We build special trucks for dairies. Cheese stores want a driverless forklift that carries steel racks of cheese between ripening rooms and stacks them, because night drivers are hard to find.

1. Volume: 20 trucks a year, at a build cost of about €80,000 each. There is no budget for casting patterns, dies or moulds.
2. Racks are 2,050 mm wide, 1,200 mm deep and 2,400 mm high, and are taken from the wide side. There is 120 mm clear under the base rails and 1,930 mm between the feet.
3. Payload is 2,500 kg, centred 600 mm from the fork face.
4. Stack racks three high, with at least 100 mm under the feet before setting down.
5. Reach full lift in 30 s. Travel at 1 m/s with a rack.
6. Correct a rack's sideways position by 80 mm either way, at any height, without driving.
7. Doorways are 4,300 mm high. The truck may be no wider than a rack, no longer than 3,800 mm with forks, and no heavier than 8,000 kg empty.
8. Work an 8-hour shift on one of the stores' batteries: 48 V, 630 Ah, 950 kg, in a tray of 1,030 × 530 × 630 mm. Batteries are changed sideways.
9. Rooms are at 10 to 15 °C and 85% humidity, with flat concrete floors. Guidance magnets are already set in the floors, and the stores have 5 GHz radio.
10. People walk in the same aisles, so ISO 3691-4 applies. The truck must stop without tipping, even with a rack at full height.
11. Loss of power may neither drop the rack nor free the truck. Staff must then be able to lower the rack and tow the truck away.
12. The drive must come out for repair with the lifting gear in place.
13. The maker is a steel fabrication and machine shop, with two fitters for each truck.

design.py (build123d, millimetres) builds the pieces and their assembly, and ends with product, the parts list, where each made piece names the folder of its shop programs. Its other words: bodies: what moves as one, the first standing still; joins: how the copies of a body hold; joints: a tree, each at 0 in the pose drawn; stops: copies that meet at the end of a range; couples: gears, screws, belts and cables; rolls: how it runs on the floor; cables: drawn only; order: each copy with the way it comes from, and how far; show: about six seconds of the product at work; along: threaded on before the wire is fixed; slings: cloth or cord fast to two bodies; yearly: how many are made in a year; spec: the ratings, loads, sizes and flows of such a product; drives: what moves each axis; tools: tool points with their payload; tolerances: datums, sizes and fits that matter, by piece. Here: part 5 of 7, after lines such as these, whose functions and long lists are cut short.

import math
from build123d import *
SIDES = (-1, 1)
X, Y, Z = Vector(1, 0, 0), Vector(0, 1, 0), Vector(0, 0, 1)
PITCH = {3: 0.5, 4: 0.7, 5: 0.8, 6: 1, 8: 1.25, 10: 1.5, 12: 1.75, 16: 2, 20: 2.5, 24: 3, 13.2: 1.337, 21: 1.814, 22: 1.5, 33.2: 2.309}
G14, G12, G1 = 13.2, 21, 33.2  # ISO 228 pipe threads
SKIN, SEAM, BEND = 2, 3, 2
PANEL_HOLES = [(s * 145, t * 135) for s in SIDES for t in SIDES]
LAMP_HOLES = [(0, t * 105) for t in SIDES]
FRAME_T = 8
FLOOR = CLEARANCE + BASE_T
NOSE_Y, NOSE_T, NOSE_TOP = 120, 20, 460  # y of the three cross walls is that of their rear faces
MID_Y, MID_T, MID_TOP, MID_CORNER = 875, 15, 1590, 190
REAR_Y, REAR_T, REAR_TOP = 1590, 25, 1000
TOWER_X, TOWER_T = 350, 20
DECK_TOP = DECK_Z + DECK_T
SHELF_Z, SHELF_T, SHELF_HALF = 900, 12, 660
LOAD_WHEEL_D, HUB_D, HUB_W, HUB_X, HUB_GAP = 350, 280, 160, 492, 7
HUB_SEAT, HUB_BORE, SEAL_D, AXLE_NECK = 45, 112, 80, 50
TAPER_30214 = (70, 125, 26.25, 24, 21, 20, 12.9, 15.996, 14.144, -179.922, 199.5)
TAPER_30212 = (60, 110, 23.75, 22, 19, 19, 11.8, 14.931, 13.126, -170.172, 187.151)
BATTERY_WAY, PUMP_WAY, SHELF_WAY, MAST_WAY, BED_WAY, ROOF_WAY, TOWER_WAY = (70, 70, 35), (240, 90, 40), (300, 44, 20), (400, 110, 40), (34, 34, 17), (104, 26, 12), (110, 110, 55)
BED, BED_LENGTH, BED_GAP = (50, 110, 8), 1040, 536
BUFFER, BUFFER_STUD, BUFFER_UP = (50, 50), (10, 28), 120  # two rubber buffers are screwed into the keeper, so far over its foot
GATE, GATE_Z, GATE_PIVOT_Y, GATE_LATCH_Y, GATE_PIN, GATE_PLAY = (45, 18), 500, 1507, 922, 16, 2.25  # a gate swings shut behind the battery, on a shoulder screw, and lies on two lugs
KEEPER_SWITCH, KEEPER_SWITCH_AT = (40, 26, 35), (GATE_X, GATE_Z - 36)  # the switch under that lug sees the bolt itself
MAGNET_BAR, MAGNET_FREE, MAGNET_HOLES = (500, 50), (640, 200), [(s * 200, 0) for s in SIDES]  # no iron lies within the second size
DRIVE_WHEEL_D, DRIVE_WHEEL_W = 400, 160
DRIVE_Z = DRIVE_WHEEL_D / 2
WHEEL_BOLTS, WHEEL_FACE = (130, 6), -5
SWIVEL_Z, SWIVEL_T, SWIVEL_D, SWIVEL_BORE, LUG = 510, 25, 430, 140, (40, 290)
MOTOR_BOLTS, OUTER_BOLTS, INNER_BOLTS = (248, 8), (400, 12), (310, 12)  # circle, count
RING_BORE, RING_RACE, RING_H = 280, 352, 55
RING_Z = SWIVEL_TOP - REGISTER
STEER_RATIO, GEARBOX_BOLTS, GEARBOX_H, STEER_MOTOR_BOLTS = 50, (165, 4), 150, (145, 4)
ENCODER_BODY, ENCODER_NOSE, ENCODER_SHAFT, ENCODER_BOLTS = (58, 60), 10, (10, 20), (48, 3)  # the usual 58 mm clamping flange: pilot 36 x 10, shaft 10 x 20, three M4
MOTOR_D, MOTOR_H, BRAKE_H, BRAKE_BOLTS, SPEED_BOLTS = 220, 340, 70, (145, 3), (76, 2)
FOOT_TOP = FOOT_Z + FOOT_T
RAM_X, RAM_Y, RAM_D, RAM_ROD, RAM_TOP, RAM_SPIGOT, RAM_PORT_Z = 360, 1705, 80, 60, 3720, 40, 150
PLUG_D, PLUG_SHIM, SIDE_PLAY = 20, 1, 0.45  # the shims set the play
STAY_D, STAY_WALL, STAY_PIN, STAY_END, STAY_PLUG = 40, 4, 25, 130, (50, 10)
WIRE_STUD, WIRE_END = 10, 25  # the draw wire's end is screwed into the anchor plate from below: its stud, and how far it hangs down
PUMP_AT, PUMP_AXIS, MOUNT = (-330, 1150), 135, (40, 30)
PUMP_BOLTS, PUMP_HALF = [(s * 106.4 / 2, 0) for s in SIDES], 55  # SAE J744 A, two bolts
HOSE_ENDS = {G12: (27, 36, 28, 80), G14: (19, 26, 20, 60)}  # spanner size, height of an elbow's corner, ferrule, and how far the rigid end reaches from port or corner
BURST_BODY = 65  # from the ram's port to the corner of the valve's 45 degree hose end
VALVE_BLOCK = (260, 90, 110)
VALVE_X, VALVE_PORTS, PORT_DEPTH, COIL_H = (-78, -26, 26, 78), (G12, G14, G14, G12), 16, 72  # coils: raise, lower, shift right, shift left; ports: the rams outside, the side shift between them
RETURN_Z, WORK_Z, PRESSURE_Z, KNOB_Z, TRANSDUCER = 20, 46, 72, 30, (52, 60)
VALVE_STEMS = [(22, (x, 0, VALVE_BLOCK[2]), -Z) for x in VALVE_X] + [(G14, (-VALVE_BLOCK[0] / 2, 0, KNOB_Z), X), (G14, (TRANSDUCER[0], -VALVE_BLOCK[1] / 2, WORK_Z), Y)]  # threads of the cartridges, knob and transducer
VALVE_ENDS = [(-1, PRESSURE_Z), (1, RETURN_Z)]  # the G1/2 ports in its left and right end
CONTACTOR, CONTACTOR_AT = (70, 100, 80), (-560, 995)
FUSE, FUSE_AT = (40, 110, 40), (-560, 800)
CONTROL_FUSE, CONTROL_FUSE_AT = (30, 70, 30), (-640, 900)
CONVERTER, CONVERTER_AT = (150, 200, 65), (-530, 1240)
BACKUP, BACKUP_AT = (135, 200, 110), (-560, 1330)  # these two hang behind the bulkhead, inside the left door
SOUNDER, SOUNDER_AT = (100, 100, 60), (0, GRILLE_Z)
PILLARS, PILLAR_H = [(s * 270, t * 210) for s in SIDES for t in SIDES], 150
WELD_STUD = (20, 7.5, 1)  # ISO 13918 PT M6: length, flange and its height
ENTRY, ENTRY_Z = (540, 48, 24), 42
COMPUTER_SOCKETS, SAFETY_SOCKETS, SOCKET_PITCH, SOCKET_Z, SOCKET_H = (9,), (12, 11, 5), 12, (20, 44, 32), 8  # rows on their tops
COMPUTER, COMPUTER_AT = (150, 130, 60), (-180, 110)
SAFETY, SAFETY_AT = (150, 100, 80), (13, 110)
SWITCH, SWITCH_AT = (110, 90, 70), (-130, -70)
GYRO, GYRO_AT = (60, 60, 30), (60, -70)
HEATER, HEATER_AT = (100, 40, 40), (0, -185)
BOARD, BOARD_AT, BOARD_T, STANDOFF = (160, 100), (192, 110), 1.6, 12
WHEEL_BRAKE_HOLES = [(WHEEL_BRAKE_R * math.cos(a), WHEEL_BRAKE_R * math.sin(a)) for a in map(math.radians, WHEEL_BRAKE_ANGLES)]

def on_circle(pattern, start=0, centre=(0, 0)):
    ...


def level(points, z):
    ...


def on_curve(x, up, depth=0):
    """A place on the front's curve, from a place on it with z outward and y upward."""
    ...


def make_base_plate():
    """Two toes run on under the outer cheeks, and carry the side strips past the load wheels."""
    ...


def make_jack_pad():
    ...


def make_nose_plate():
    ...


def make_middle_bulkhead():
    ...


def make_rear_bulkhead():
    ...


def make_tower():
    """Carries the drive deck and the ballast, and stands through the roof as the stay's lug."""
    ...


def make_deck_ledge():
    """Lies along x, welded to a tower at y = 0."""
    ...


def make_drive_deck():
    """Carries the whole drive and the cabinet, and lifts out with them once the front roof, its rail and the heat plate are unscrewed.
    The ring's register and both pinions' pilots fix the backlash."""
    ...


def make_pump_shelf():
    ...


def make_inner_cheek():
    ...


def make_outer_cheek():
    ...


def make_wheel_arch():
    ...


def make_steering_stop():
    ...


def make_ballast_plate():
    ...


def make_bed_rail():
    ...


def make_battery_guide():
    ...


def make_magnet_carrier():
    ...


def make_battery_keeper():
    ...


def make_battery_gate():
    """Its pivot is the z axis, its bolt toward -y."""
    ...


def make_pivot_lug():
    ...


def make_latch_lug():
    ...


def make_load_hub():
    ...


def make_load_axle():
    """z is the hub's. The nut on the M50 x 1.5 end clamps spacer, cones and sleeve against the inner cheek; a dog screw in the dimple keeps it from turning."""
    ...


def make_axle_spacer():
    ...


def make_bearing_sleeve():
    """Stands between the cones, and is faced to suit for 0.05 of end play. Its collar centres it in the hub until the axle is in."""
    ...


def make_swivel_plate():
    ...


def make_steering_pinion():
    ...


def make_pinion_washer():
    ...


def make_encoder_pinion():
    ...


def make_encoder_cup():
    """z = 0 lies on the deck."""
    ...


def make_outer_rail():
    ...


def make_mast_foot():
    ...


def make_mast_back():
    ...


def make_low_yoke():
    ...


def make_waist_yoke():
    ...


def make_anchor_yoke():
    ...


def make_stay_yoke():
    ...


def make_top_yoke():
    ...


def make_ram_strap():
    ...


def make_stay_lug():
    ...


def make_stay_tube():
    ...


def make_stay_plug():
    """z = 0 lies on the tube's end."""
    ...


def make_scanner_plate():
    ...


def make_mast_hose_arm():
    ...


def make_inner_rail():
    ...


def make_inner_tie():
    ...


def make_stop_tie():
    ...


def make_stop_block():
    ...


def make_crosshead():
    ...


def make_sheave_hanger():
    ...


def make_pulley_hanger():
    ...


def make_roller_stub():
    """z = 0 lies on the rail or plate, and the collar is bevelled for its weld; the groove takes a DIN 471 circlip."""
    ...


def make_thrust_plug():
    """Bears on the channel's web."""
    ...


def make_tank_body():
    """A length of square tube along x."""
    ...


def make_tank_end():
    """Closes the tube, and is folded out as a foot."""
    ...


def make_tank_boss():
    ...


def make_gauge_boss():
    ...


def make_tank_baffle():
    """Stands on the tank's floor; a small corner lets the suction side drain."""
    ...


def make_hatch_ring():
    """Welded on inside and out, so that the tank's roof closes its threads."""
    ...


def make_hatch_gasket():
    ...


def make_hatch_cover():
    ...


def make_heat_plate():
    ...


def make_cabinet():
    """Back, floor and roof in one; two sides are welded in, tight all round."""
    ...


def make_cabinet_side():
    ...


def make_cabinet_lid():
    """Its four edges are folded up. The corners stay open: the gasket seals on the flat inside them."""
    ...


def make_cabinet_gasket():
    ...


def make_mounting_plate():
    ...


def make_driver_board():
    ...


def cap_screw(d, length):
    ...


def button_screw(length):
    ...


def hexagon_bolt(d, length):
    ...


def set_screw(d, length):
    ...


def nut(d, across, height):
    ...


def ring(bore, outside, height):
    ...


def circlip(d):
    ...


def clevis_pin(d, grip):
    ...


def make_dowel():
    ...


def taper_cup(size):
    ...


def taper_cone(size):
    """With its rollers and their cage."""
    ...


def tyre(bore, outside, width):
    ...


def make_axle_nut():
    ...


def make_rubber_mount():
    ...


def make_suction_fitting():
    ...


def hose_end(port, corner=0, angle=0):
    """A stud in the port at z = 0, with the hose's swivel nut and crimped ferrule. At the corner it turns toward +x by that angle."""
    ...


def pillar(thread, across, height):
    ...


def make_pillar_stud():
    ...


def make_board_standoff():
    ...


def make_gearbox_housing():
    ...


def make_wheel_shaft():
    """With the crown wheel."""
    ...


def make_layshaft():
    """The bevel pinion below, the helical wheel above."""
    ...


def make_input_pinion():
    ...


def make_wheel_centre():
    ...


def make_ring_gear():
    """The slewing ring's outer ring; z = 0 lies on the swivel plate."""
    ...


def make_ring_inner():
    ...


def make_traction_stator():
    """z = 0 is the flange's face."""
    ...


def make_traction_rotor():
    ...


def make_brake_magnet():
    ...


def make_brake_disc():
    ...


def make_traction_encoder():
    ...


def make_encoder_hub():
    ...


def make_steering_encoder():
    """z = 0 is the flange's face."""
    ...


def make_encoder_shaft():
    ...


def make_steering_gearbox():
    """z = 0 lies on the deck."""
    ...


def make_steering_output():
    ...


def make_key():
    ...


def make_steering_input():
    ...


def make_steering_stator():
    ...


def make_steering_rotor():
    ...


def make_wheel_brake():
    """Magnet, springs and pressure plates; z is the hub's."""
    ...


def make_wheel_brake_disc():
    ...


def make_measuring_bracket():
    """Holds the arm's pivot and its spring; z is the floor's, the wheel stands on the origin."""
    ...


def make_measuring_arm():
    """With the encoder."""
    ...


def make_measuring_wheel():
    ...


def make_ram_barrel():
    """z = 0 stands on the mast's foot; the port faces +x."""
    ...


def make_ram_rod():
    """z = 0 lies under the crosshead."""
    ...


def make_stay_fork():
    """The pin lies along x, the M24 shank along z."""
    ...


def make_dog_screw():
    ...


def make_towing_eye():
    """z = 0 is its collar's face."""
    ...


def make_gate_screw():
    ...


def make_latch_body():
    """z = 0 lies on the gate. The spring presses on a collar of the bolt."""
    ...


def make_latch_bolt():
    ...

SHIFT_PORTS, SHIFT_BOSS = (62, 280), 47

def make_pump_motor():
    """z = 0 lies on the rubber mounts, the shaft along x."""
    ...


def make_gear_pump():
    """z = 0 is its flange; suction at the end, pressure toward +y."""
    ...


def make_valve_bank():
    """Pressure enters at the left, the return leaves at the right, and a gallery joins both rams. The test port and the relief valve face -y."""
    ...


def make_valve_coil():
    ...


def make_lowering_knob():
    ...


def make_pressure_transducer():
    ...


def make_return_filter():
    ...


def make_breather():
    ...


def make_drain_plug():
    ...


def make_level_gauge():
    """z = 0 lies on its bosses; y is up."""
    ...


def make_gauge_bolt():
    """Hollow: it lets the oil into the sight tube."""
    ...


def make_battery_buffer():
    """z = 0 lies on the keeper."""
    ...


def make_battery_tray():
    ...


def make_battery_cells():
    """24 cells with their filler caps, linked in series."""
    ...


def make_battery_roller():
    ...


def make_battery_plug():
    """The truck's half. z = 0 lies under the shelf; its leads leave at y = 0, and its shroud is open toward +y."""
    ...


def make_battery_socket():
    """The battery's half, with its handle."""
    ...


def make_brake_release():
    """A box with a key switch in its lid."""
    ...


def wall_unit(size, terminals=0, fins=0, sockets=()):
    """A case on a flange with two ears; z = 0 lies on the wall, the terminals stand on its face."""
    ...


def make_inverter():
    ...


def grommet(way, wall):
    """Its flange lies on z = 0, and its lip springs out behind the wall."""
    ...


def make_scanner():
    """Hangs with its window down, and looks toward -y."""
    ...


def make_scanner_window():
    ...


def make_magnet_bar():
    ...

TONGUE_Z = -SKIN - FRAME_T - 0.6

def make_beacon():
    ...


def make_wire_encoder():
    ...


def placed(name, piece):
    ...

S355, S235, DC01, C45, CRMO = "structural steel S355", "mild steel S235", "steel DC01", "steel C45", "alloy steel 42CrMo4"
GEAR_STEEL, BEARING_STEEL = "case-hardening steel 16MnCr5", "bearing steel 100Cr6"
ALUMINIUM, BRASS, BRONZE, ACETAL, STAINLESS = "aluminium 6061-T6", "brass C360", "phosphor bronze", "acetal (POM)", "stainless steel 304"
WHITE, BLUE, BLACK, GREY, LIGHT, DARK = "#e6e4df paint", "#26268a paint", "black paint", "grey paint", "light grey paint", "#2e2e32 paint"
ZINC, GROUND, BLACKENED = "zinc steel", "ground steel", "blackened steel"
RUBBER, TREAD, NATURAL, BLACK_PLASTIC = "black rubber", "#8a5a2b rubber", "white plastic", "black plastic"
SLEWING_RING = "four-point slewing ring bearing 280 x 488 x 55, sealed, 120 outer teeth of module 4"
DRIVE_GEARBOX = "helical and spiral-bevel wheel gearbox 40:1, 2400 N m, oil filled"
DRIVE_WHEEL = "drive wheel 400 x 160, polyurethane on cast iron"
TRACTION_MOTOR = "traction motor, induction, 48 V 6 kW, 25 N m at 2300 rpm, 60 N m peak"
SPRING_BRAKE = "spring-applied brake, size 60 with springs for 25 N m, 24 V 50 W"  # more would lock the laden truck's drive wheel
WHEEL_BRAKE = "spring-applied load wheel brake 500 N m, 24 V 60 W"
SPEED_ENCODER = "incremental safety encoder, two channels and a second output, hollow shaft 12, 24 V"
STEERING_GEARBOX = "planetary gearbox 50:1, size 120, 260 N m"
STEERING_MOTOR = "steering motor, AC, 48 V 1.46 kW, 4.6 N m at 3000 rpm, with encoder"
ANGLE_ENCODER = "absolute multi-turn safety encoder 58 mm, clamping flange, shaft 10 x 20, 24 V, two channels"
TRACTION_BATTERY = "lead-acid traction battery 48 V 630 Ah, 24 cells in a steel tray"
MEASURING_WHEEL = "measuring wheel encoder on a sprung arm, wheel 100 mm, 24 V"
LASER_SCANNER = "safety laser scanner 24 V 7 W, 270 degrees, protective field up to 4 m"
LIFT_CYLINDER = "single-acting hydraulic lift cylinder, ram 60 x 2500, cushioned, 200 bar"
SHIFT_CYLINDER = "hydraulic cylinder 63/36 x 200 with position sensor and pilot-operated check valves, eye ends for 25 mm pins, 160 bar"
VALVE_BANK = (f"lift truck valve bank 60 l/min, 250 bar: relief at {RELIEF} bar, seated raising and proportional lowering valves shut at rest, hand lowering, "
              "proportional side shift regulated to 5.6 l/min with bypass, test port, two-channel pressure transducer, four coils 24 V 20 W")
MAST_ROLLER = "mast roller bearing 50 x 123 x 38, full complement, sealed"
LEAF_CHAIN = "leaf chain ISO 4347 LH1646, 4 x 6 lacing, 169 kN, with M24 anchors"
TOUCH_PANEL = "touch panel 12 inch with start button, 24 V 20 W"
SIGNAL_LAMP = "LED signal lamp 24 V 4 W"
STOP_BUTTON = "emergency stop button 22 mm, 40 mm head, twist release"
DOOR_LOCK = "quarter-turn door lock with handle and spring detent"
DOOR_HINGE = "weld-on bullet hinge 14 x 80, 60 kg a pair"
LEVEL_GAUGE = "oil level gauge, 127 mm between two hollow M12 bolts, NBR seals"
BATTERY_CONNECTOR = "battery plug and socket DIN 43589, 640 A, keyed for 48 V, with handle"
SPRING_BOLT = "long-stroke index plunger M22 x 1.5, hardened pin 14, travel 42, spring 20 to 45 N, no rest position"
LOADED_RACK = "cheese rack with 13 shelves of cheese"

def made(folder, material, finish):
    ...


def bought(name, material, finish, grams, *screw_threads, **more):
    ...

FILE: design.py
def thread(d, start, way, length, male=False, pitch=None):
    return {"male": male, "d": d, "pitch": pitch or PITCH[d], "from": list(Vector(start)), "to": list(Vector(start) + way * length)}


def threads(d, starts, way, length):
    return [thread(d, start, way, length) for start in starts]


def curve_threads(points):
    return [thread(6, (at := on_curve(*p)).position, Plane(at).z_dir, 10) for p in points]


DOG_SCREW = bought("set screw ISO 4028 M12 x 25, dog point", "steel", BLACKENED, 16, thread(12, (0, 0, 0), -Z, 19, True))
GREASE_NIPPLE = bought("grease nipple DIN 71412 A M6", "steel", ZINC, 3, thread(6, (0, 0, 0), -Z, 5.5, True))
CIRCLIP_25 = bought("shaft circlip DIN 471 25 x 1.2, groove 23.9 x 1.3", "spring steel", BLACKENED, 1.838, flexible=True)

PIECES = {
    # chassis
    "Base plate": made("base_plate", S355, DARK),
    "Jack pad": made("jack_pad", S355, DARK),
    "Nose plate": made("nose_plate", S355, DARK),
    "Middle bulkhead": made("middle_bulkhead", S355, DARK),
    "Rear bulkhead": made("rear_bulkhead", S355, DARK),
    "Tower": made("tower", S355, WHITE),
    "Drive deck": made("drive_deck", S355, DARK),
    "Deck ledge": made("deck_ledge", S355, DARK),
    "Deck bolt": {"bought": "ISO4017 M16x70"},
    "Pump shelf": made("pump_shelf", S355, DARK),
    "Towing eye": bought("screw-in towing eye M24 x 200, 30 kN", "steel", ZINC, 1500, thread(24, (0, 0, 0), -Z, NOSE_T, True)),
    "Inner cheek": made("inner_cheek", S355, DARK),
    "Outer cheek": made("outer_cheek", S355, DARK),
    "Wheel arch": made("wheel_arch", S355, DARK),
    "Steering stop": made("steering_stop", S355, DARK),
    "Ballast plate": made("ballast_plate", S235, GREY),
    "Ballast bolt": {"bought": "ISO4017 M20x300"},
    "Mast dowel": {"bought": "ISO2338 16x50"},
    "Battery grommet": bought("grommet 70 for a wall of 15", "rubber EPDM", RUBBER, 21),
    "Pump grommet": bought("grommet strip, 240 x 90 for a wall of 15", "rubber EPDM", RUBBER, 57),
    "Shelf grommet": bought("grommet strip, 300 x 44 for a wall of 12", "rubber EPDM", RUBBER, 55),
    "Mast grommet": bought("grommet strip, 400 x 110 for a wall of 25", "rubber EPDM", RUBBER, 124),
    "Tower grommet": bought("grommet strip, 110 round for a wall of 20", "rubber EPDM", RUBBER, 40),
    # load wheels
    "Load hub": made("load_hub", C45, GREY),
    "Load tyre": bought("polyurethane tread 350 x 160, cast onto the hub", "polyurethane", TREAD, 6700),
    "Hub bearing outer ring": bought("taper roller bearing 30214, 70 x 125 x 26.25", BEARING_STEEL, GROUND, 412),
    "Hub bearing inner ring": bought("taper roller bearing 30214, 70 x 125 x 26.25", "bearing steel 100Cr6 ring and rollers, pressed steel cage", GROUND, 838),
    "Hub seal": bought("radial shaft seal 80 x 125 x 12", "rubber NBR", RUBBER, 110),
    "Bearing sleeve": made("bearing_sleeve", C45, BLACKENED),
    "Wheel brake": bought(WHEEL_BRAKE, "steel", ZINC, 8200, *threads(8, level(WHEEL_BRAKE_HOLES, -HUB_GAP), Z, 18)),
    "Wheel brake disc": bought(WHEEL_BRAKE, "steel", BLACKENED, 1900),
    "Brake disc screw": {"bought": "ISO4762 M8x20"},
    "Wheel brake screw": {"bought": "ISO4762 M8x40"},
    "Load axle": made("load_axle", CRMO, BLACKENED),
    "Axle set screw": DOG_SCREW,
    "Axle spacer": made("axle_spacer", C45, BLACKENED),
    "Axle nut": bought("self-locking slotted nut KM10, M50 x 1.5", "steel", ZINC, 140, thread(AXLE_NECK, (0, 0, 0), Z, 11, pitch=1.5)),
    # drive unit
    "Swivel plate": made("swivel_plate", S355, GREY),
    "Slewing ring gear": bought(SLEWING_RING, "alloy steel 42CrMo4", BLACKENED, 22000, *threads(12, level(on_circle(OUTER_BOLTS, 15), 0), Z, 30)),
    "Slewing ring inner ring": bought(SLEWING_RING, "alloy steel 42CrMo4", BLACKENED, 13000, *threads(12, level(on_circle(INNER_BOLTS, 15), RING_H), -Z, 30)),
    "Ring gear screw": {"bought": "ISO4762 M12x45"},
    "Deck screw": {"bought": "ISO4762 M12x60"},
    "Gearbox housing": bought(DRIVE_GEARBOX, "cast iron", GREY, 52000, *threads(12, level(on_circle(MOTOR_BOLTS, 22.5), SWIVEL_Z), -Z, 25)),
    "Gearbox wheel shaft": bought(DRIVE_GEARBOX, GEAR_STEEL, GROUND, 14000, *threads(16, [(WHEEL_FACE, y, DRIVE_Z + z) for y, z in on_circle(WHEEL_BOLTS)], X, 27)),
    "Gearbox layshaft": bought(DRIVE_GEARBOX, GEAR_STEEL, GROUND, 8000),
    "Gearbox input pinion": bought(DRIVE_GEARBOX, GEAR_STEEL, GROUND, 750),
    "Gearbox taper bearing outer ring": bought(DRIVE_GEARBOX, BEARING_STEEL, GROUND, 300),
    "Gearbox taper bearing inner ring": bought(DRIVE_GEARBOX, BEARING_STEEL, GROUND, 590),
    "Gearbox lip seal": bought(DRIVE_GEARBOX, "rubber NBR", RUBBER, 90),
    "Drive wheel centre": bought(DRIVE_WHEEL, "cast iron", GREY, 27000),
    "Drive tyre": bought(DRIVE_WHEEL, "polyurethane", TREAD, 7500),
    "Wheel bolt": {"bought": "ISO4017 M16x45"},
    "Traction motor stator": bought(TRACTION_MOTOR, "aluminium", BLACK, 38000, *threads(8, level(on_circle(BRAKE_BOLTS, 90), MOTOR_H), -Z, 20)),
    "Traction motor rotor": bought(TRACTION_MOTOR, "steel", GROUND, 18000),
    "Motor screw": {"bought": "ISO4762 M12x65"},
    "Brake magnet": bought(SPRING_BRAKE, "steel", ZINC, 7000, *threads(6, level(on_circle(SPEED_BOLTS), BRAKE_H), -Z, 12)),
    "Brake disc": bought(SPRING_BRAKE, "steel", BLACKENED, 700),
    "Brake screw": {"bought": "ISO4762 M8x85"},
    "Traction encoder": bought(SPEED_ENCODER, "aluminium", "aluminium", 300),
    "Traction encoder hub": bought(SPEED_ENCODER, "steel", GROUND, 50),
    "Traction encoder screw": {"bought": "ISO4762 M6x12"},
    # steering drive
    "Steering gearbox": bought(STEERING_GEARBOX, "steel", BLACK, 9000, *threads(8, level(on_circle(STEER_MOTOR_BOLTS), GEARBOX_H), -Z, 16)),
    "Steering gearbox output": bought(STEERING_GEARBOX, GEAR_STEEL, GROUND, 3000, thread(12, (0, 0, RING_Z + 1 - DECK_TOP), Z, 28)),
    "Steering gearbox input": bought(STEERING_GEARBOX, GEAR_STEEL, GROUND, 300),
    "Steering gearbox screw": {"bought": "ISO4762 M10x35"},
    "Steering motor stator": bought(STEERING_MOTOR, "aluminium", BLACK, 7500),
    "Steering motor rotor": bought(STEERING_MOTOR, "steel", GROUND, 3700),
    "Steering motor screw": {"bought": "ISO4762 M8x25"},
    "Steering pinion": made("steering_pinion", GEAR_STEEL, BLACKENED),
    "Pinion key": bought("parallel key DIN 6885 B 10 x 8 x 36", "steel C45", GROUND, 23),
    "Pinion washer": made("pinion_washer", S235, ZINC),
    "Pinion screw, thread lock": {"bought": "ISO4762 M12x25"},
    "Steering encoder": bought(ANGLE_ENCODER, "aluminium", "aluminium", 350, *threads(4, level(on_circle(ENCODER_BOLTS, 60), 0), Z, 8)),
    "Steering encoder shaft": bought(ANGLE_ENCODER, "steel", GROUND, 80),
    "Steering encoder screw": {"bought": "ISO4762 M4x12"},
    "Encoder cup": made("encoder_cup", S355, BLACKENED),
    "Encoder cup screw": {"bought": "ISO4762 M6x25"},
    "Encoder pinion": made("encoder_pinion", C45, BLACKENED),
    "Encoder set screw": {"bought": "ISO4026 M5x10"},
    # battery
    "Bed rail": made("bed_rail", S235, ZINC),
    "Battery roller": bought("stainless conveyor roller 60 x 526, axle 20 tapped M10", STAINLESS, "stainless steel", 4000, *[thread(10, (0, 0, s * BED_GAP / 2), -s * Z, 20) for s in SIDES]),
    "Roller screw": {"bought": "ISO4762 M10x25"},
    "Bed grommet": bought("grommet 34 for a wall of 8", "rubber EPDM", RUBBER, 8),
    "Bed screw": {"bought": "ISO4762 M12x25"},
    "Battery keeper": made("battery_keeper", S235, ZINC),
    "Keeper screw": {"bought": "ISO4762 M12x25"},
    "Battery buffer": bought("rubber stop buffer 50 x 50, 55 Shore A, stud M10 x 28", "rubber NR", RUBBER, 160, thread(BUFFER_STUD[0], (0, 0, 0), -Z, BUFFER_STUD[1], True)),
    "Pivot lug": made("pivot_lug", S355, DARK),
    "Latch lug": made("latch_lug", S355, DARK),
    "Battery gate": made("battery_gate", S355, ZINC),
    "Gate screw": bought("shoulder screw ISO 7379 16 x 20, M12", "steel", BLACKENED, 80, thread(12, (0, 0, 0), -Z, 18, True)),
    "Gate latch": bought(SPRING_BOLT, "steel", ZINC, 190, thread(22, (0, 0, 0), -Z, GATE[1] - 2, True)),
    "Gate latch bolt": bought(SPRING_BOLT, "steel", "red plastic", 210),
    "Keeper switch": bought("inductive safety switch 24 V, two channels, range 10 mm", "PBT-GF30", "yellow plastic", 90),
    "Keeper switch screw": {"bought": "ISO4762 M6x16"},
    "Battery guide": made("battery_guide", S235, ZINC),
    "Guide screw": {"bought": "ISO4762 M12x25"},
    "Battery tray": bought(TRACTION_BATTERY, "steel", GREY, 110000),
    "Battery cells": bought(TRACTION_BATTERY, "PP", "#6b5f5c plastic", 840000),
    "Battery plug": bought(BATTERY_CONNECTOR, "PA6", BLACK_PLASTIC, 1300),
    "Battery socket": bought(BATTERY_CONNECTOR, "PA6", BLACK_PLASTIC, 1400),
    "Plug screw": {"bought": "ISO4762 M8x80"},
    # floor sensors
    "Magnet sensor bar": bought("magnet sensor bar 500 mm, 24 V, CAN", "aluminium", BLACK_PLASTIC, 1500, *threads(6, level(MAGNET_HOLES, FLOOR), -Z, 13)),
    "Magnet carrier": made("magnet_carrier", ALUMINIUM, "aluminium"),
    "Carrier screw": {"bought": "ISO4762 M6x16", "material": STAINLESS, "finish": "stainless steel"},
    "Measuring bracket": bought(MEASURING_WHEEL, "aluminium", "aluminium", 250),
    "Measuring arm with encoder": bought(MEASURING_WHEEL, "aluminium", "aluminium", 450),
    "Measuring wheel": bought(MEASURING_WHEEL, "polyurethane", TREAD, 250),
    "Measuring bracket screw": {"bought": "ISO4762 M6x16"},
    # hydraulic unit
    "Tank body": made("tank_body", S235, GREY),
    "Tank end": made("tank_end", S235, GREY),
    "Tank boss": made("tank_boss", S355, GREY),
    "Gauge boss": made("gauge_boss", S355, GREY),
    "Tank baffle": made("tank_baffle", S235, "steel"),
    "Hatch ring": made("hatch_ring", S235, GREY),
    "Hatch gasket": made("hatch_gasket", "rubber NBR", RUBBER),
    "Hatch cover": made("hatch_cover", S235, GREY),
    "Hatch screw": {"bought": "ISO4762 M8x20"},
    "Drain plug": bought("screw plug DIN 908 G1 with a captive NBR seal", "steel", ZINC, 130, thread(G1, (0, 0, 0), -Z, 16, True)),
    "Level gauge": bought(LEVEL_GAUGE, "PA6", "clear", 120),
    "Level gauge bolt": bought(LEVEL_GAUGE, "steel", ZINC, 35, thread(12, (0, 0, -20), -Z, 16, True)),
    "Tank screw": {"bought": "ISO4762 M8x16"},
    "Return filter": bought("return line filter G1 with a down pipe of 275 mm, 10 micron, 60 l/min", "aluminium", BLACK, 1400, thread(G1, (0, 0, 0), -Z, 20, True), thread(G12, (-56, 0, 50), X, 16)),
    "Breather": bought("filler breather G1", "PA6", BLACK_PLASTIC, 120, thread(G1, (0, 0, 0), -Z, 20, True)),
    "Rubber mount": bought("rubber mount 40 x 30, M8 stud and M8 socket", "rubber NR", RUBBER, 70, thread(8, (0, 0, 0), -Z, 10, True), thread(8, (0, 0, MOUNT[1]), -Z, 13)),
    "Pump motor": bought("pump motor, induction, 48 V 11 kW, with speed sensor", "aluminium", BLACK, 62000, *threads(10, [(200, y, PUMP_AXIS) for y, _ in PUMP_BOLTS], -X, 24)),
    "Pump motor screw": {"bought": "ISO4762 M8x20"},
    "Gear pump": bought("gear pump 16 cm3, SAE A, 250 bar", "aluminium", "aluminium", 4500, thread(G1, (0, 0, 125), -Z, 20), thread(G12, (0, PUMP_HALF, 70), -Y, 16)),
    "Pump screw": {"bought": "ISO4762 M10x35"},
    "Valve bank": bought(VALVE_BANK, "aluminium", "aluminium", 7500, *[thread(G12, (s * VALVE_BLOCK[0] / 2, 0, z), -s * X, PORT_DEPTH) for s, z in VALVE_ENDS],
                         *[thread(port, (x, VALVE_BLOCK[1] / 2, WORK_Z), -Y, PORT_DEPTH) for x, port in zip(VALVE_X, VALVE_PORTS)], *[thread(*stem, PORT_DEPTH) for stem in VALVE_STEMS]),
    "Valve bank screw": {"bought": "ISO4762 M8x120"},
    "Valve coil": bought(VALVE_BANK, "steel", BLACK_PLASTIC, 400, thread(22, (0, 0, 0), -Z, 12, True)),
    "Hand lowering knob": bought(VALVE_BANK, "steel", "red plastic", 90, thread(G14, (0, 0, 0), -Z, 12, True)),
    "Pressure transducer": bought(VALVE_BANK, "steel", "stainless steel", 110, thread(G14, (0, 0, 0), -Z, 12, True)),
    "Hose fitting": bought("stud coupling G1/2 with swivel nut and ferrule DN12", "steel", ZINC, 250, thread(G12, (0, 0, 0), -Z, 12, True)),
    "Valve elbow": bought("adjustable elbow G1/2 with swivel nut and ferrule DN12", "steel", ZINC, 340, thread(G12, (0, 0, 0), -Z, 12, True)),
    "Suction fitting": bought("hose tail G1", "steel", ZINC, 200, thread(G1, (0, 0, 0), -Z, 12, True)),
    "Small hose fitting": bought("adjustable elbow G1/4 with swivel nut and ferrule DN6", "steel", ZINC, 130, thread(G14, (0, 0, 0), -Z, 12, True)),
    # electrics
    "Heat plate": made("heat_plate", ALUMINIUM, "aluminium"),
    "Heat plate screw": {"bought": "ISO4762 M8x25"},
    "Inverter": bought("AC motor inverter 48 V 450 A with its own fuse, CAN, key input with pre-charge, safe torque off", "aluminium", BLACK_PLASTIC, 4000),
    "Steering inverter": bought("AC motor inverter 48 V 80 A with its own fuse of 50 A, CAN, key input with pre-charge, safe torque off", "aluminium", BLACK_PLASTIC, 3200),
    "Inverter screw": {"bought": "ISO4762 M6x16"},
    "Main contactor": bought("main contactor 48 V 600 A, coil 24 V, with mirror contact", "PA6", BLACK_PLASTIC, 1600),
    "Main fuse": bought("fuse 500 A 80 V in its holder", "PA6", "red plastic", 200),
    "Control fuse": bought("fuse 20 A 80 V in its holder", "PA6", "red plastic", 60),
    "DC converter": bought("isolated DC converter 48 V to 24 V 500 W, fused outputs, key input", "aluminium", "aluminium", 1900),
    "Backup supply": bought("DC UPS 24 V 20 A with a sealed lead-acid battery of 7 Ah, charger and fuse", "steel", GREY, 6500),
    "Brake release": bought("key switch in a box, 2 positions, 4 changeover contacts 24 V 10 A, key trapped when on", "PC", "yellow plastic", 300),
    "Wall unit screw": {"bought": "ISO4762 M6x12"},
    "Sounder": bought("warning sounder 24 V 3 W", "ABS", BLACK_PLASTIC, 300),
    "Cabinet": made("cabinet", DC01, LIGHT),
    "Cabinet side": made("cabinet_side", DC01, LIGHT),
    "Cabinet screw": {"bought": "ISO4762 M8x12"},
    "Cable entry": bought("cable entry grommet 540 x 48", "rubber EPDM", RUBBER, 110),
    "Mounting plate": made("mounting_plate", ALUMINIUM, "aluminium"),
    "Lid pillar": bought("hexagon standoff M6 x 150, tapped both ends", "steel", ZINC, 165, thread(6, (0, 0, 0), Z, 16), thread(6, (0, 0, PILLAR_H), -Z, 16)),
    "Pillar stud": bought("weld stud M6 x 20, ISO 13918 PT, steel 4.8, copper plated", S235, "copper plated steel", 3.7, thread(6, (0, 0, 2), Z, WELD_STUD[0] - 2, True)),
    "Cabinet lid": made("cabinet_lid", DC01, LIGHT),
    "Cabinet gasket": made("cabinet_gasket", "foam", RUBBER),
    "Lid screw": {"bought": "ISO7380 M6x10"},
    "Vehicle computer": bought("fanless vehicle computer 24 V 40 W, CAN and Ethernet", "aluminium", "dark grey paint", 1800),
    "Safety controller": bought("safety controller 24 V 10 W, two channels, with speed, ramp and position monitor, timed brake outputs and Ethernet", "PC", "yellow plastic", 900),
    "Network switch": bought("Ethernet switch with 5 GHz client, 24 V 8 W, aerial outside", "aluminium", "#2a5fa8 paint", 600),
    "Gyro": bought("yaw rate gyro 24 V, CAN", "aluminium", "aluminium", 150),
    "Cabinet heater": bought("self-limiting cabinet heater 24 V 30 W with thermostat and thermal fuse", "aluminium", "aluminium", 200),
    "Cabinet unit screw": {"bought": "ISO7380 M6x10"},
    "Board standoff": bought("hexagon standoff M3 x 12, male and female", "brass", "brass", 3, thread(3, (0, 0, 0), -Z, 5, True), thread(3, (0, 0, STANDOFF), -Z, 8)),
    "Driver board": made("driver_board", "FR4", "green"),
    "Board screw": {"bought": "ISO4762 M3x8"},
    "Safety scanner": bought(LASER_SCANNER, "aluminium", "#d9b912 paint", 1000),
    "Safety scanner window": bought(LASER_SCANNER, "PC", BLACK_PLASTIC, 150),
    "Scanner screw": {"bought": "ISO4762 M6x16"},
    # outer mast
    "Outer rail": made("outer_rail", S355, BLACK),
    "Mast foot": made("mast_foot", S355, BLACK),
    "Mast back": made("mast_back", S355, BLACK),
    "Low yoke": made("low_yoke", S355, BLACK),
    "Waist yoke": made("waist_yoke", S355, BLACK),
    "Anchor yoke": made("anchor_yoke", S355, BLACK),
    "Stay yoke": made("stay_yoke", S355, BLACK),
    "Top yoke": made("top_yoke", S355, BLACK),
    "Stay lug": made("stay_lug", S355, BLACK),
    "Scanner plate": made("scanner_plate", S355, BLACK),
    "Mast hose arm": made("mast_hose_arm", S355, BLACK),
    "Mast bolt": {"bought": "ISO4017 M20x55"},
    "Lift cylinder barrel": bought(LIFT_CYLINDER, "steel", BLACK, 42000, thread(G12, (RAM_D / 2, 0, RAM_PORT_Z - FOOT_TOP), -X, 16)),
    "Lift cylinder rod": bought(LIFT_CYLINDER, "steel", "chrome", 34000, thread(20, (0, 0, 0), -Z, 40)),
    "Ram set screw": {"bought": "ISO4026 M12x30"},
    "Ram strap": made("ram_strap", S355, BLACK),
    "Strap screw": {"bought": "ISO4762 M8x25"},
    "Burst valve": bought("hose burst valve G1/2 with an adjustable 45 degree end, swivel nut and ferrule DN12", "steel", ZINC, 420, thread(G12, (0, 0, 0), -Z, 12, True)),
    "Rod bolt": {"bought": "ISO4017 M20x90"},
    "Stay tube": made("stay_tube", S355, LIGHT),
    "Stay plug": made("stay_plug", S355, LIGHT),
    "Stay fork": bought("fork head with M24 shank for a 25 mm pin", "steel", ZINC, 1700, thread(24, (0, 0, 85), Z, STAY_END - 45, True)),
    "Stay nut": {"bought": "ISO4035 M24"},
    "Stay pin": bought("clevis pin 25 x 51 with circlip groove", "steel C45", ZINC, 220),
    "Stay circlip": CIRCLIP_25,
    "Draw wire encoder": bought("absolute draw wire safety encoder 6 m, 24 V, two channels", "aluminium", "aluminium", 1100),
    "Wire encoder screw": {"bought": "ISO4762 M6x16"},
    "Warning lamp": bought("flashing LED lamp 24 V 3 W", "PC", "#4a3410 plastic", 150),
    "Blue spot lamp": bought("blue LED spot lamp 24 V 6 W", "PC", "#2a2a8c plastic", 150),
    "Lamp screw": {"bought": "ISO4762 M6x12"},
    # inner mast
    "Inner rail": made("inner_rail", S355, BLACK),
    "Inner tie": made("inner_tie", S355, BLACK),
    "Stop tie": made("stop_tie", S355, BLACK),
    "Stop block": made("stop_block", S355, BLACK),
    "Stop block screw": {"bought": "ISO4762 M12x65"},
    "Crosshead": made("crosshead", S355, BLACK),
    "Sheave hanger": made("sheave_hanger", S355, BLACK),
    "Pulley hanger": made("pulley_hanger", S355, BLACK),
    "Roller stub": made("roller_stub", S355, BLACK),
    "Plug shim": bought("shim ring DIN 988 20 x 28 x 1", "steel", GROUND, 2.3),
    "Thrust plug": made("thrust_plug", BRASS, "brass"),
    "Mast roller inner ring": bought(MAST_ROLLER, BEARING_STEEL, GROUND, 750),
    "Mast roller": bought(MAST_ROLLER, BEARING_STEEL, GROUND, 1950),
    "Roller circlip": bought("shaft circlip DIN 471 50 x 2, groove 47 x 2.15", "spring steel", BLACKENED, 9.806),
    "Chain sheave": made("chain_sheave", CRMO, BLACKENED),
    "Sheave bearing inner ring": bought("ball bearing 6308-2RS, 40 x 90 x 23", BEARING_STEEL, GROUND, 330),
    "Sheave bearing outer ring": bought("ball bearing 6308-2RS, 40 x 90 x 23", BEARING_STEEL, GROUND, 300),
    "Sheave shim": bought("shim ring pack DIN 988 40 x 50 x 3.8", "steel", GROUND, 21),
    "Sheave pin": made("sheave_pin", CRMO, BLACKENED),
    "Sheave set screw": {"bought": "ISO4026 M8x20"},
    "Sheave circlip": bought("shaft circlip DIN 471 40 x 1.75, groove 37.5 x 1.85", "spring steel", BLACKENED, 6.01),
    "Hose pulley": made("hose_pulley", ACETAL, BLACK_PLASTIC),
    "Pulley bolt": bought("shoulder screw ISO 7379 25 x 70, M20", "steel", BLACKENED, 450, thread(20, (0, 0, 0), -Z, 27, True)),
    "Chain anchor": bought(LEAF_CHAIN, "steel", BLACKENED, 700, thread(24, (0, 0, 30), -Z, 130, True)),
    "Leaf chain": bought(LEAF_CHAIN, "steel", BLACKENED, 2900),
    "Anchor lock nut": {"bought": "ISO4035 M24"},
    "Anchor nut": {"bought": "ISO4032 M24"},
    # carriage
    "Carriage side": made("carriage_side", S355, BLACK),
    "Carriage tie": made("carriage_tie", S355, BLACK),
    "Anchor plate": made("anchor_plate", S355, BLACK),
    "Wire end": bought("swivel end of the draw wire, with M6 stud", "steel", ZINC, 12, thread(6, (0, 0, 0), -Z, WIRE_STUD, True)),
    "Thrust beam": made("thrust_beam", S355, BLACK),

    "Carriage hose arm": made("carriage_hose_arm", S355, BLACK),
    "Hose clamp": made("hose_clamp", S355, BLACK),
    "Hose clamp screw": {"bought": "ISO4762 M6x25"},
    "Cylinder lug": made("cylinder_lug", S355, BLACK),
    "Wear pad": made("wear_pad", ACETAL, NATURAL),
    "Pad screw, thread lock": {"bought": "ISO10642 M8x25"},
    "Pad grease nipple": GREASE_NIPPLE,
    "Guide bar": made("guide_bar", "hardened shaft steel", GROUND),
    "Bar set screw": DOG_SCREW,
    "Shift cylinder barrel": bought(SHIFT_CYLINDER, "steel", BLACK, 5400, *threads(G14, [(x, 0, SHIFT_BOSS) for x in SHIFT_PORTS], -Z, 13)),
    "Hose elbow": bought("banjo elbow G1/4, 24 degree cone", "steel", ZINC, 70, thread(G14, (0, 0, 0), -Z, 12, True)),
    "Shift cylinder rod": bought(SHIFT_CYLINDER, "steel", "chrome", 3600),
    "Cylinder pin": bought("clevis pin 25 x 67 with circlip groove", "steel C45", ZINC, 295),
    "Cylinder circlip": CIRCLIP_25,
    # fork frame
    "Fork frame": made("fork_frame", S355, BLACK),
    "Frame eye": made("frame_eye", S355, BLACK),
    "Eye bush": made("eye_bush", BRONZE, "bronze"),
    "Grease nipple": GREASE_NIPPLE,
    "Hook block": made("hook_block", S355, BLACK),
    "Hook plate": made("hook_plate", S355, BLACK),
    "Hook screw": {"bought": "ISO4762 M10x25"},
    "Fork": bought("forged fork ISO 2328 class 3B, 150 x 60 x 1250, blade set 1 degree up, 2500 kg at 600 mm", "alloy steel 42CrMo4", "dark grey paint", 128000),
    "Fork lock screw": {"bought": "ISO4762 M12x55"},
    "Camera bracket": made("camera_bracket", S355, BLACK),
    "Bracket screw": {"bought": "ISO4762 M8x25"},
    "Depth camera": bought("time-of-flight depth camera, 24 V 12 W, Ethernet", "aluminium", BLACK, 300),
    "Camera screw": {"bought": "ISO4762 M6x40"},
    "Junction box": bought("junction box with Ethernet switch and M12 sockets, 24 V", "aluminium", "#3c4a40 paint", 1800),
    "Load sensor": bought("photoelectric load sensor 24 V, background suppression, 20 to 150 mm", "ABS", "#2a5fa8 plastic", 120),
    "Carriage unit screw": {"bought": "ISO4762 M6x16"},
    # cover frame
    "Left side frame": made("left_side_frame", S235, WHITE),
    "Right side frame": made("right_side_frame", S235, WHITE),
    "Flank plate": made("flank_plate", S235, WHITE),
    "Cross rail": made("cross_rail", S235, WHITE),
    "Rail cleat": made("rail_cleat", S235, WHITE),
    "Roof rail": made("roof_rail", S235, WHITE),
    "Roof rail screw": {"bought": "ISO4762 M8x20"},
    "Rear stub": made("rear_stub", S235, WHITE),
    "Hinge pin": bought(DOOR_HINGE, S235, WHITE, 57.4),
    "Hinge ring": bought(DOOR_HINGE, "brass", "brass", 0.88),
    "Check lug": made("check_lug", S235, WHITE),
    "Frame screw": {"bought": "ISO10642 M8x25"},
    "Frame shim": bought("shim ring pack 9 x 20 x 2, peeled to suit", "steel", ZINC, 4),
    # covers
    "Skirt": made("skirt", DC01, WHITE),
    "Skirt screw": {"bought": "ISO7380 M6x10"},
    "Sounder grille": made("sounder_grille", DC01, "dark grey paint"),
    "Grille screw": {"bought": "ISO7380 M6x10"},
    "Grille nut": {"bought": "ISO4032 M6"},
    "Contact strip": bought("safety contact strip 1374 mm on an aluminium rail, two channels", "aluminium", LIGHT, 1400),
    "Strip screw": {"bought": "ISO7380 M6x20"},
    "Side contact strip": bought("safety contact strip 24 x 45 x 1868 on an aluminium rail, two channels, 26 mm of overtravel", "aluminium", RUBBER, 2000),
    "Side strip screw": {"bought": "ISO7380 M6x20"},
    "Front panel": made("front_panel", DC01, BLUE),
    "Front panel screw": {"bought": "ISO7380 M6x10"},
    "Touch panel": bought(TOUCH_PANEL, "aluminium", "#1c1c24 paint", 3200, *curve_threads(PANEL_HOLES)),
    "Touch screen": bought(TOUCH_PANEL, "glass", "#f4fff8 plastic", 300),
    "Start button": bought(TOUCH_PANEL, "PC", "white plastic", 5),
    "Touch panel screw": {"bought": "ISO7380 M6x10"},
    "Left corner front": made("left_corner_front", DC01, WHITE),
    "Right corner front": made("right_corner_front", DC01, WHITE),
    "Corner side": made("corner_side", DC01, WHITE),
    "Corner screw": {"bought": "ISO7380 M6x10"},
    "Signal lamp": bought(SIGNAL_LAMP, "ABS", BLACK_PLASTIC, 350, *curve_threads(LAMP_HOLES)),
    "Signal lamp lens": bought(SIGNAL_LAMP, "PC", "#8a7468 plastic", 40),
    "Signal lamp screw": {"bought": "ISO7380 M6x10"},
    "Emergency stop button": bought(STOP_BUTTON, "PA6", "yellow plastic", 14, thread(22, (0, 0, 0), -Z, 13, True)),
    "Emergency stop head": bought(STOP_BUTTON, "PA6", "red plastic", 14),
    "Emergency stop contacts": bought("contact block 2 NC with fixing ring M22", "PA6", "grey plastic", 32, thread(22, (0, 0, -SKIN), -Z, 13)),
    "Key switch": bought("panel key switch 22 mm, 3 positions, maintained", "zinc", "chrome", 36, thread(22, (0, 0, 0), -Z, 13, True)),
    "Key switch contacts": bought("contact block 4 NO, 48 V 10 A, with fixing ring M22", "PA6", "grey plastic", 32, thread(22, (0, 0, -SKIN), -Z, 13)),
    "Pendant socket": bought("panel socket 22 mm, M12 12 pins, with cap", "brass", BLACK_PLASTIC, 30, thread(22, (0, 0, 0), -Z, 18, True)),
    "Filter fan": bought("filter fan 24 V 12 W with louvred grille", "ABS", "#b4b2b0 plastic", 900),
    "Fan screw": {"bought": "ISO7380 M6x16"},
    "Side cover": made("side_cover", DC01, BLUE),
    "Side cover screw": {"bought": "ISO7380 M6x10"},
    "Front roof": made("front_roof", DC01, WHITE),
    "Roof": made("roof", DC01, WHITE),
    "Roof screw": {"bought": "ISO7380 M6x10"},
    "Roof grommet": bought("grommet strip, 104 x 26 for a wall of 2", "rubber EPDM", RUBBER, 12),
    "Aerial": bought("5 GHz aerial with M22 stud", "ABS", BLACK_PLASTIC, 120, thread(22, (0, 0, 0), -Z, 14, True)),
    "Panel nut": bought("hex lock nut M22 x 1.5", "brass", "nickel", 8, thread(22, (0, 0, 0), Z, 4)),
    "Rear wall": made("rear_wall", DC01, WHITE),
    "Rear wall screw": {"bought": "ISO7380 M6x10"},
    "Left rear cover": made("left_rear_cover", DC01, WHITE),
    "Right rear cover": made("right_rear_cover", DC01, WHITE),
    "Rear cover screw": {"bought": "ISO7380 M6x10"},
    "Battery door": made("battery_door", DC01, WHITE),
    "Door plug": bought("hole plug 30 mm, flat head 35, panel 0.8 to 3.2", "PA6", BLACK_PLASTIC, 2.7),
    "Door post": made("door_post", S235, WHITE),
    "Door stiffener": made("door_stiffener", S235, WHITE),
    "Door arm": made("door_arm", S235, WHITE),
    "Hinge socket": bought(DOOR_HINGE, S235, WHITE, 34.6),
    "Door check": bought("check strap, polyester webbing 25 mm, with eyelets", "fabric", BLACK_PLASTIC, 45),
    "Check screw": {"bought": "ISO7380 M6x12"},
    "Check bolt": {"bought": "ISO7380 M6x40"},
    "Check nut": {"bought": "ISO4032 M6"},
    "Door lock": bought(DOOR_LOCK, "zinc", BLACK_PLASTIC, 110, thread(22, (0, 0, 0), -Z, SKIN + FRAME_T, True)),
    "Door lock handle": bought(DOOR_LOCK, "zinc", BLACK_PLASTIC, 110, thread(6, (0, 0, TONGUE_Z - 3.8), Z, 12.8)),
    "Lock tongue": made("lock_tongue", S235, ZINC),
    "Tongue screw": {"bought": "ISO7380 M6x10"},
    "Lock keeper": made("lock_keeper", S235, ZINC),
    "Lock keeper screw": {"bought": "ISO4762 M8x16"},
    # the load
    "Cheese rack": bought(LOADED_RACK, "steel", ZINC, 260000, prop=True),
    "Rack shelf": bought(LOADED_RACK, "spruce", "pine", 22000, prop=True),
    "Cheeses": bought(LOADED_RACK, "cheese", "#d9a021 plastic", 150000, prop=True),
}

if __name__ == "__main__":
    assembly = Compound(children=[
        *placed("Base plate", make_base_plate()),  # Base plate
        *placed("Jack pad", make_jack_pad()),  # Jack pad
        *placed("Nose plate", make_nose_plate()),  # Nose plate
        *placed("Middle bulkhead", make_middle_bulkhead()),  # Middle bulkhead
        *placed("Rear bulkhead", make_rear_bulkhead()),  # Rear bulkhead
        *placed("Tower", make_tower()),  # Tower
        *placed("Drive deck", make_drive_deck()),  # Drive deck
        *placed("Deck ledge", make_deck_ledge()),  # Deck ledge
        *placed("Deck bolt", hexagon_bolt(16, 70)),  # Deck bolt
        *placed("Pump shelf", make_pump_shelf()),  # Pump shelf
        *placed("Towing eye", make_towing_eye()),  # Towing eye
        *placed("Inner cheek", make_inner_cheek()),  # Inner cheek
        *placed("Outer cheek", make_outer_cheek()),  # Outer cheek
        *placed("Wheel arch", make_wheel_arch()),  # Wheel arch
        *placed("Steering stop", make_steering_stop()),  # Steering stop
        *placed("Ballast plate", make_ballast_plate()),  # Ballast plate
        *placed("Ballast bolt", hexagon_bolt(20, 300)),  # Ballast bolt
        *placed("Mast dowel", make_dowel()),  # Mast dowel
        *placed("Battery grommet", grommet(BATTERY_WAY, MID_T)),  # Battery grommet
        *placed("Pump grommet", grommet(PUMP_WAY, MID_T)),  # Pump grommet
        *placed("Shelf grommet", grommet(SHELF_WAY, SHELF_T)),  # Shelf grommet
        *placed("Mast grommet", grommet(MAST_WAY, REAR_T)),  # Mast grommet
        *placed("Tower grommet", grommet(TOWER_WAY, TOWER_T)),  # Tower grommet
        *placed("Load hub", make_load_hub()),  # Load hub
        *placed("Load tyre", tyre(HUB_D, LOAD_WHEEL_D, HUB_W)),  # Load tyre
        *placed("Hub bearing outer ring", taper_cup(TAPER_30214)),  # Hub bearing outer ring
        *placed("Hub bearing inner ring", taper_cone(TAPER_30214)),  # Hub bearing inner ring
        *placed("Hub seal", ring(SEAL_D, TAPER_30214[1], 12)),  # Hub seal
        *placed("Bearing sleeve", make_bearing_sleeve()),  # Bearing sleeve
        *placed("Wheel brake", make_wheel_brake()),  # Wheel brake
        *placed("Wheel brake disc", make_wheel_brake_disc()),  # Wheel brake disc
        *placed("Brake disc screw", cap_screw(8, 20)),  # Brake disc screw
        *placed("Wheel brake screw", cap_screw(8, 40)),  # Wheel brake screw
        *placed("Load axle", make_load_axle()),  # Load axle
        *placed("Axle set screw", make_dog_screw()),  # Axle set screw
        *placed("Axle spacer", make_axle_spacer()),  # Axle spacer
        *placed("Axle nut", make_axle_nut()),  # Axle nut
        *placed("Swivel plate", make_swivel_plate()),  # Swivel plate
        *placed("Slewing ring gear", make_ring_gear()),  # Slewing ring gear
        *placed("Slewing ring inner ring", make_ring_inner()),  # Slewing ring inner ring
        *placed("Ring gear screw", cap_screw(12, 45)),  # Ring gear screw
        *placed("Deck screw", cap_screw(12, 60)),  # Deck screw
        *placed("Gearbox housing", make_gearbox_housing()),  # Gearbox housing
        *placed("Gearbox wheel shaft", make_wheel_shaft()),  # Gearbox wheel shaft
        *placed("Gearbox layshaft", make_layshaft()),  # Gearbox layshaft
        *placed("Gearbox input pinion", make_input_pinion()),  # Gearbox input pinion
        *placed("Gearbox taper bearing outer ring", taper_cup(TAPER_30212)),  # Gearbox taper bearing outer ring
        *placed("Gearbox taper bearing inner ring", taper_cone(TAPER_30212)),  # Gearbox taper bearing inner ring
        *placed("Gearbox lip seal", ring(70, TAPER_30212[1], 12)),  # Gearbox lip seal
        *placed("Drive wheel centre", make_wheel_centre()),  # Drive wheel centre
        *placed("Drive tyre", tyre(330, DRIVE_WHEEL_D, DRIVE_WHEEL_W)),  # Drive tyre
        *placed("Wheel bolt", hexagon_bolt(16, 45)),  # Wheel bolt
        *placed("Traction motor stator", make_traction_stator()),  # Traction motor stator
        *placed("Traction motor rotor", make_traction_rotor()),  # Traction motor rotor
        *placed("Motor screw", cap_screw(12, 65)),  # Motor screw
        *placed("Brake magnet", make_brake_magnet()),  # Brake magnet
        *placed("Brake disc", make_brake_disc()),  # Brake disc
        *placed("Brake screw", cap_screw(8, 85)),  # Brake screw
        *placed("Traction encoder", make_traction_encoder()),  # Traction encoder
        *placed("Traction encoder hub", make_encoder_hub()),  # Traction encoder hub
        *placed("Traction encoder screw", cap_screw(6, 12)),  # Traction encoder screw
        *placed("Steering gearbox", make_steering_gearbox()),  # Steering gearbox
        *placed("Steering gearbox output", make_steering_output()),  # Steering gearbox output
        *placed("Steering gearbox input", make_steering_input()),  # Steering gearbox input
        *placed("Steering gearbox screw", cap_screw(10, 35)),  # Steering gearbox screw
        *placed("Steering motor stator", make_steering_stator()),  # Steering motor stator
        *placed("Steering motor rotor", make_steering_rotor()),  # Steering motor rotor
        *placed("Steering motor screw", cap_screw(8, 25)),  # Steering motor screw
        *placed("Steering pinion", make_steering_pinion()),  # Steering pinion
        *placed("Pinion key", make_key()),  # Pinion key
        *placed("Pinion washer", make_pinion_washer()),  # Pinion washer
        *placed("Pinion screw, thread lock", cap_screw(12, 25)),  # Pinion screw, thread lock
        *placed("Steering encoder", make_steering_encoder()),  # Steering encoder
        *placed("Steering encoder shaft", make_encoder_shaft()),  # Steering encoder shaft
        *placed("Steering encoder screw", cap_screw(4, 12)),  # Steering encoder screw
        *placed("Encoder cup", make_encoder_cup()),  # Encoder cup
        *placed("Encoder cup screw", cap_screw(6, 25)),  # Encoder cup screw
        *placed("Encoder pinion", make_encoder_pinion()),  # Encoder pinion
        *placed("Encoder set screw", set_screw(5, 10)),  # Encoder set screw
        *placed("Bed rail", make_bed_rail()),  # Bed rail
        *placed("Battery roller", make_battery_roller()),  # Battery roller
        *placed("Roller screw", cap_screw(10, 25)),  # Roller screw
        *placed("Bed grommet", grommet(BED_WAY, BED[2])),  # Bed grommet
        *placed("Bed screw", cap_screw(12, 25)),  # Bed screw
        *placed("Battery keeper", make_battery_keeper()),  # Battery keeper
        *placed("Keeper screw", cap_screw(12, 25)),  # Keeper screw
        *placed("Battery buffer", make_battery_buffer()),  # Battery buffer
        *placed("Pivot lug", make_pivot_lug()),  # Pivot lug
        *placed("Latch lug", make_latch_lug()),  # Latch lug
        *placed("Battery gate", make_battery_gate()),  # Battery gate
        *placed("Gate screw", make_gate_screw()),  # Gate screw
        *placed("Gate latch", make_latch_body()),  # Gate latch
        *placed("Gate latch bolt", make_latch_bolt()),  # Gate latch bolt
        *placed("Keeper switch", wall_unit(KEEPER_SWITCH)),  # Keeper switch
        *placed("Keeper switch screw", cap_screw(6, 16)),  # Keeper switch screw
        *placed("Battery guide", make_battery_guide()),  # Battery guide
        *placed("Guide screw", cap_screw(12, 25)),  # Guide screw
        *placed("Battery tray", make_battery_tray()),  # Battery tray
        *placed("Battery cells", make_battery_cells()),  # Battery cells
        *placed("Battery plug", make_battery_plug()),  # Battery plug
        *placed("Battery socket", make_battery_socket()),  # Battery socket
        *placed("Plug screw", cap_screw(8, 80)),  # Plug screw
        *placed("Magnet sensor bar", make_magnet_bar()),  # Magnet sensor bar
        *placed("Magnet carrier", make_magnet_carrier()),  # Magnet carrier
        *placed("Carrier screw", cap_screw(6, 16)),  # Carrier screw
        *placed("Measuring bracket", make_measuring_bracket()),  # Measuring bracket
        *placed("Measuring arm with encoder", make_measuring_arm()),  # Measuring arm with encoder
        *placed("Measuring wheel", make_measuring_wheel()),  # Measuring wheel
        *placed("Measuring bracket screw", cap_screw(6, 16)),  # Measuring bracket screw
        *placed("Tank body", make_tank_body()),  # Tank body
        *placed("Tank end", make_tank_end()),  # Tank end
        *placed("Tank boss", make_tank_boss()),  # Tank boss
        *placed("Gauge boss", make_gauge_boss()),  # Gauge boss
        *placed("Tank baffle", make_tank_baffle()),  # Tank baffle
        *placed("Hatch ring", make_hatch_ring()),  # Hatch ring
        *placed("Hatch gasket", make_hatch_gasket()),  # Hatch gasket
        *placed("Hatch cover", make_hatch_cover()),  # Hatch cover
        *placed("Hatch screw", cap_screw(8, 20)),  # Hatch screw
        *placed("Drain plug", make_drain_plug()),  # Drain plug
        *placed("Level gauge", make_level_gauge()),  # Level gauge
        *placed("Level gauge bolt", make_gauge_bolt()),  # Level gauge bolt
        *placed("Tank screw", cap_screw(8, 16)),  # Tank screw
        *placed("Return filter", make_return_filter()),  # Return filter
        *placed("Breather", make_breather()),  # Breather
        *placed("Rubber mount", make_rubber_mount()),  # Rubber mount
        *placed("Pump motor", make_pump_motor()),  # Pump motor
        *placed("Pump motor screw", cap_screw(8, 20)),  # Pump motor screw
        *placed("Gear pump", make_gear_pump()),  # Gear pump
        *placed("Pump screw", cap_screw(10, 35)),  # Pump screw
        *placed("Valve bank", make_valve_bank()),  # Valve bank
        *placed("Valve bank screw", cap_screw(8, 120)),  # Valve bank screw
        *placed("Valve coil", make_valve_coil()),  # Valve coil
        *placed("Hand lowering knob", make_lowering_knob()),  # Hand lowering knob
        *placed("Pressure transducer", make_pressure_transducer()),  # Pressure transducer
        *placed("Hose fitting", hose_end(G12)),  # Hose fitting
        *placed("Valve elbow", hose_end(G12, HOSE_ENDS[G12][1], 90)),  # Valve elbow
        *placed("Suction fitting", make_suction_fitting()),  # Suction fitting
        *placed("Small hose fitting", hose_end(G14, HOSE_ENDS[G14][1], 90)),  # Small hose fitting
        *placed("Heat plate", make_heat_plate()),  # Heat plate
        *placed("Heat plate screw", cap_screw(8, 25)),  # Heat plate screw
        *placed("Inverter", make_inverter()),  # Inverter
        *placed("Steering inverter", make_inverter()),  # Steering inverter
        *placed("Inverter screw", cap_screw(6, 16)),  # Inverter screw
        *placed("Main contactor", wall_unit(CONTACTOR, 1)),  # Main contactor
        *placed("Main fuse", wall_unit(FUSE, 1)),  # Main fuse
        *placed("Control fuse", wall_unit(CONTROL_FUSE, 1)),  # Control fuse
        *placed("DC converter", wall_unit(CONVERTER, 3, 9)),  # DC converter
        *placed("Backup supply", wall_unit(BACKUP, 3)),  # Backup supply
        *placed("Brake release", make_brake_release()),  # Brake release
        *placed("Wall unit screw", cap_screw(6, 12)),  # Wall unit screw
        *placed("Sounder", wall_unit(SOUNDER, 0, 7)),  # Sounder
        *placed("Cabinet", make_cabinet()),  # Cabinet
        *placed("Cabinet side", make_cabinet_side()),  # Cabinet side
        *placed("Cabinet screw", cap_screw(8, 12)),  # Cabinet screw
        *placed("Cable entry", grommet(ENTRY, SKIN)),  # Cable entry
        *placed("Mounting plate", make_mounting_plate()),  # Mounting plate
        *placed("Lid pillar", pillar(6, 13, PILLAR_H)),  # Lid pillar
        *placed("Pillar stud", make_pillar_stud()),  # Pillar stud
        *placed("Cabinet lid", make_cabinet_lid()),  # Cabinet lid
        *placed("Cabinet gasket", make_cabinet_gasket()),  # Cabinet gasket
        *placed("Lid screw", button_screw(10)),  # Lid screw
        *placed("Vehicle computer", wall_unit(COMPUTER, 4, 13, COMPUTER_SOCKETS)),  # Vehicle computer
        *placed("Safety controller", wall_unit(SAFETY, 3, 0, SAFETY_SOCKETS)),  # Safety controller
        *placed("Network switch", wall_unit(SWITCH, 3)),  # Network switch
        *placed("Gyro", wall_unit(GYRO, 1)),  # Gyro
        *placed("Cabinet heater", wall_unit(HEATER, 0, 7)),  # Cabinet heater
        *placed("Cabinet unit screw", button_screw(10)),  # Cabinet unit screw
        *placed("Board standoff", make_board_standoff()),  # Board standoff
        *placed("Driver board", make_driver_board()),  # Driver board
        *placed("Board screw", cap_screw(3, 8)),  # Board screw
        *placed("Safety scanner", make_scanner()),  # Safety scanner
        *placed("Safety scanner window", make_scanner_window()),  # Safety scanner window
        *placed("Scanner screw", cap_screw(6, 16)),  # Scanner screw
        *placed("Outer rail", make_outer_rail()),  # Outer rail
        *placed("Mast foot", make_mast_foot()),  # Mast foot
        *placed("Mast back", make_mast_back()),  # Mast back
        *placed("Low yoke", make_low_yoke()),  # Low yoke
        *placed("Waist yoke", make_waist_yoke()),  # Waist yoke
        *placed("Anchor yoke", make_anchor_yoke()),  # Anchor yoke
        *placed("Stay yoke", make_stay_yoke()),  # Stay yoke
        *placed("Top yoke", make_top_yoke()),  # Top yoke
        *placed("Stay lug", make_stay_lug()),  # Stay lug
        *placed("Scanner plate", make_scanner_plate()),  # Scanner plate
        *placed("Mast hose arm", make_mast_hose_arm()),  # Mast hose arm
        *placed("Mast bolt", hexagon_bolt(20, 55)),  # Mast bolt
        *placed("Lift cylinder barrel", make_ram_barrel()),  # Lift cylinder barrel
        *placed("Lift cylinder rod", make_ram_rod()),  # Lift cylinder rod
        *placed("Ram set screw", set_screw(12, 30)),  # Ram set screw
        *placed("Ram strap", make_ram_strap()),  # Ram strap
        *placed("Strap screw", cap_screw(8, 25)),  # Strap screw
        *placed("Burst valve", hose_end(G12, BURST_BODY, 45)),  # Burst valve
        *placed("Rod bolt", hexagon_bolt(20, 90)),  # Rod bolt
        *placed("Stay tube", make_stay_tube()),  # Stay tube
        *placed("Stay plug", make_stay_plug()),  # Stay plug
        *placed("Stay fork", make_stay_fork()),  # Stay fork
        *placed("Stay nut", nut(24, 36, 12)),  # Stay nut
        *placed("Stay pin", clevis_pin(STAY_PIN, 45.3)),  # Stay pin
        *placed("Stay circlip", circlip(STAY_PIN)),  # Stay circlip
        *placed("Draw wire encoder", make_wire_encoder()),  # Draw wire encoder
        *placed("Wire encoder screw", cap_screw(6, 16)),  # Wire encoder screw
        *placed("Warning lamp", make_beacon()),  # Warning lamp
        *placed("Blue spot lamp", make_beacon()),  # Blue spot lamp
        *placed("Lamp screw", cap_screw(6, 12)),  # Lamp screw
        *placed("Inner rail", make_inner_rail()),  # Inner rail
        *placed("Inner tie", make_inner_tie()),  # Inner tie
        *placed("Stop tie", make_stop_tie()),  # Stop tie
        *placed("Stop block", make_stop_block()),  # Stop block
        *placed("Stop block screw", cap_screw(12, 65)),  # Stop block screw
        *placed("Crosshead", make_crosshead()),  # Crosshead
        *placed("Sheave hanger", make_sheave_hanger()),  # Sheave hanger
        *placed("Pulley hanger", make_pulley_hanger()),  # Pulley hanger
        *placed("Roller stub", make_roller_stub()),  # Roller stub
        *placed("Plug shim", ring(PLUG_D + 0.1, 28, PLUG_SHIM)),  # Plug shim
        *placed("Thrust plug", make_thrust_plug()),  # Thrust plug
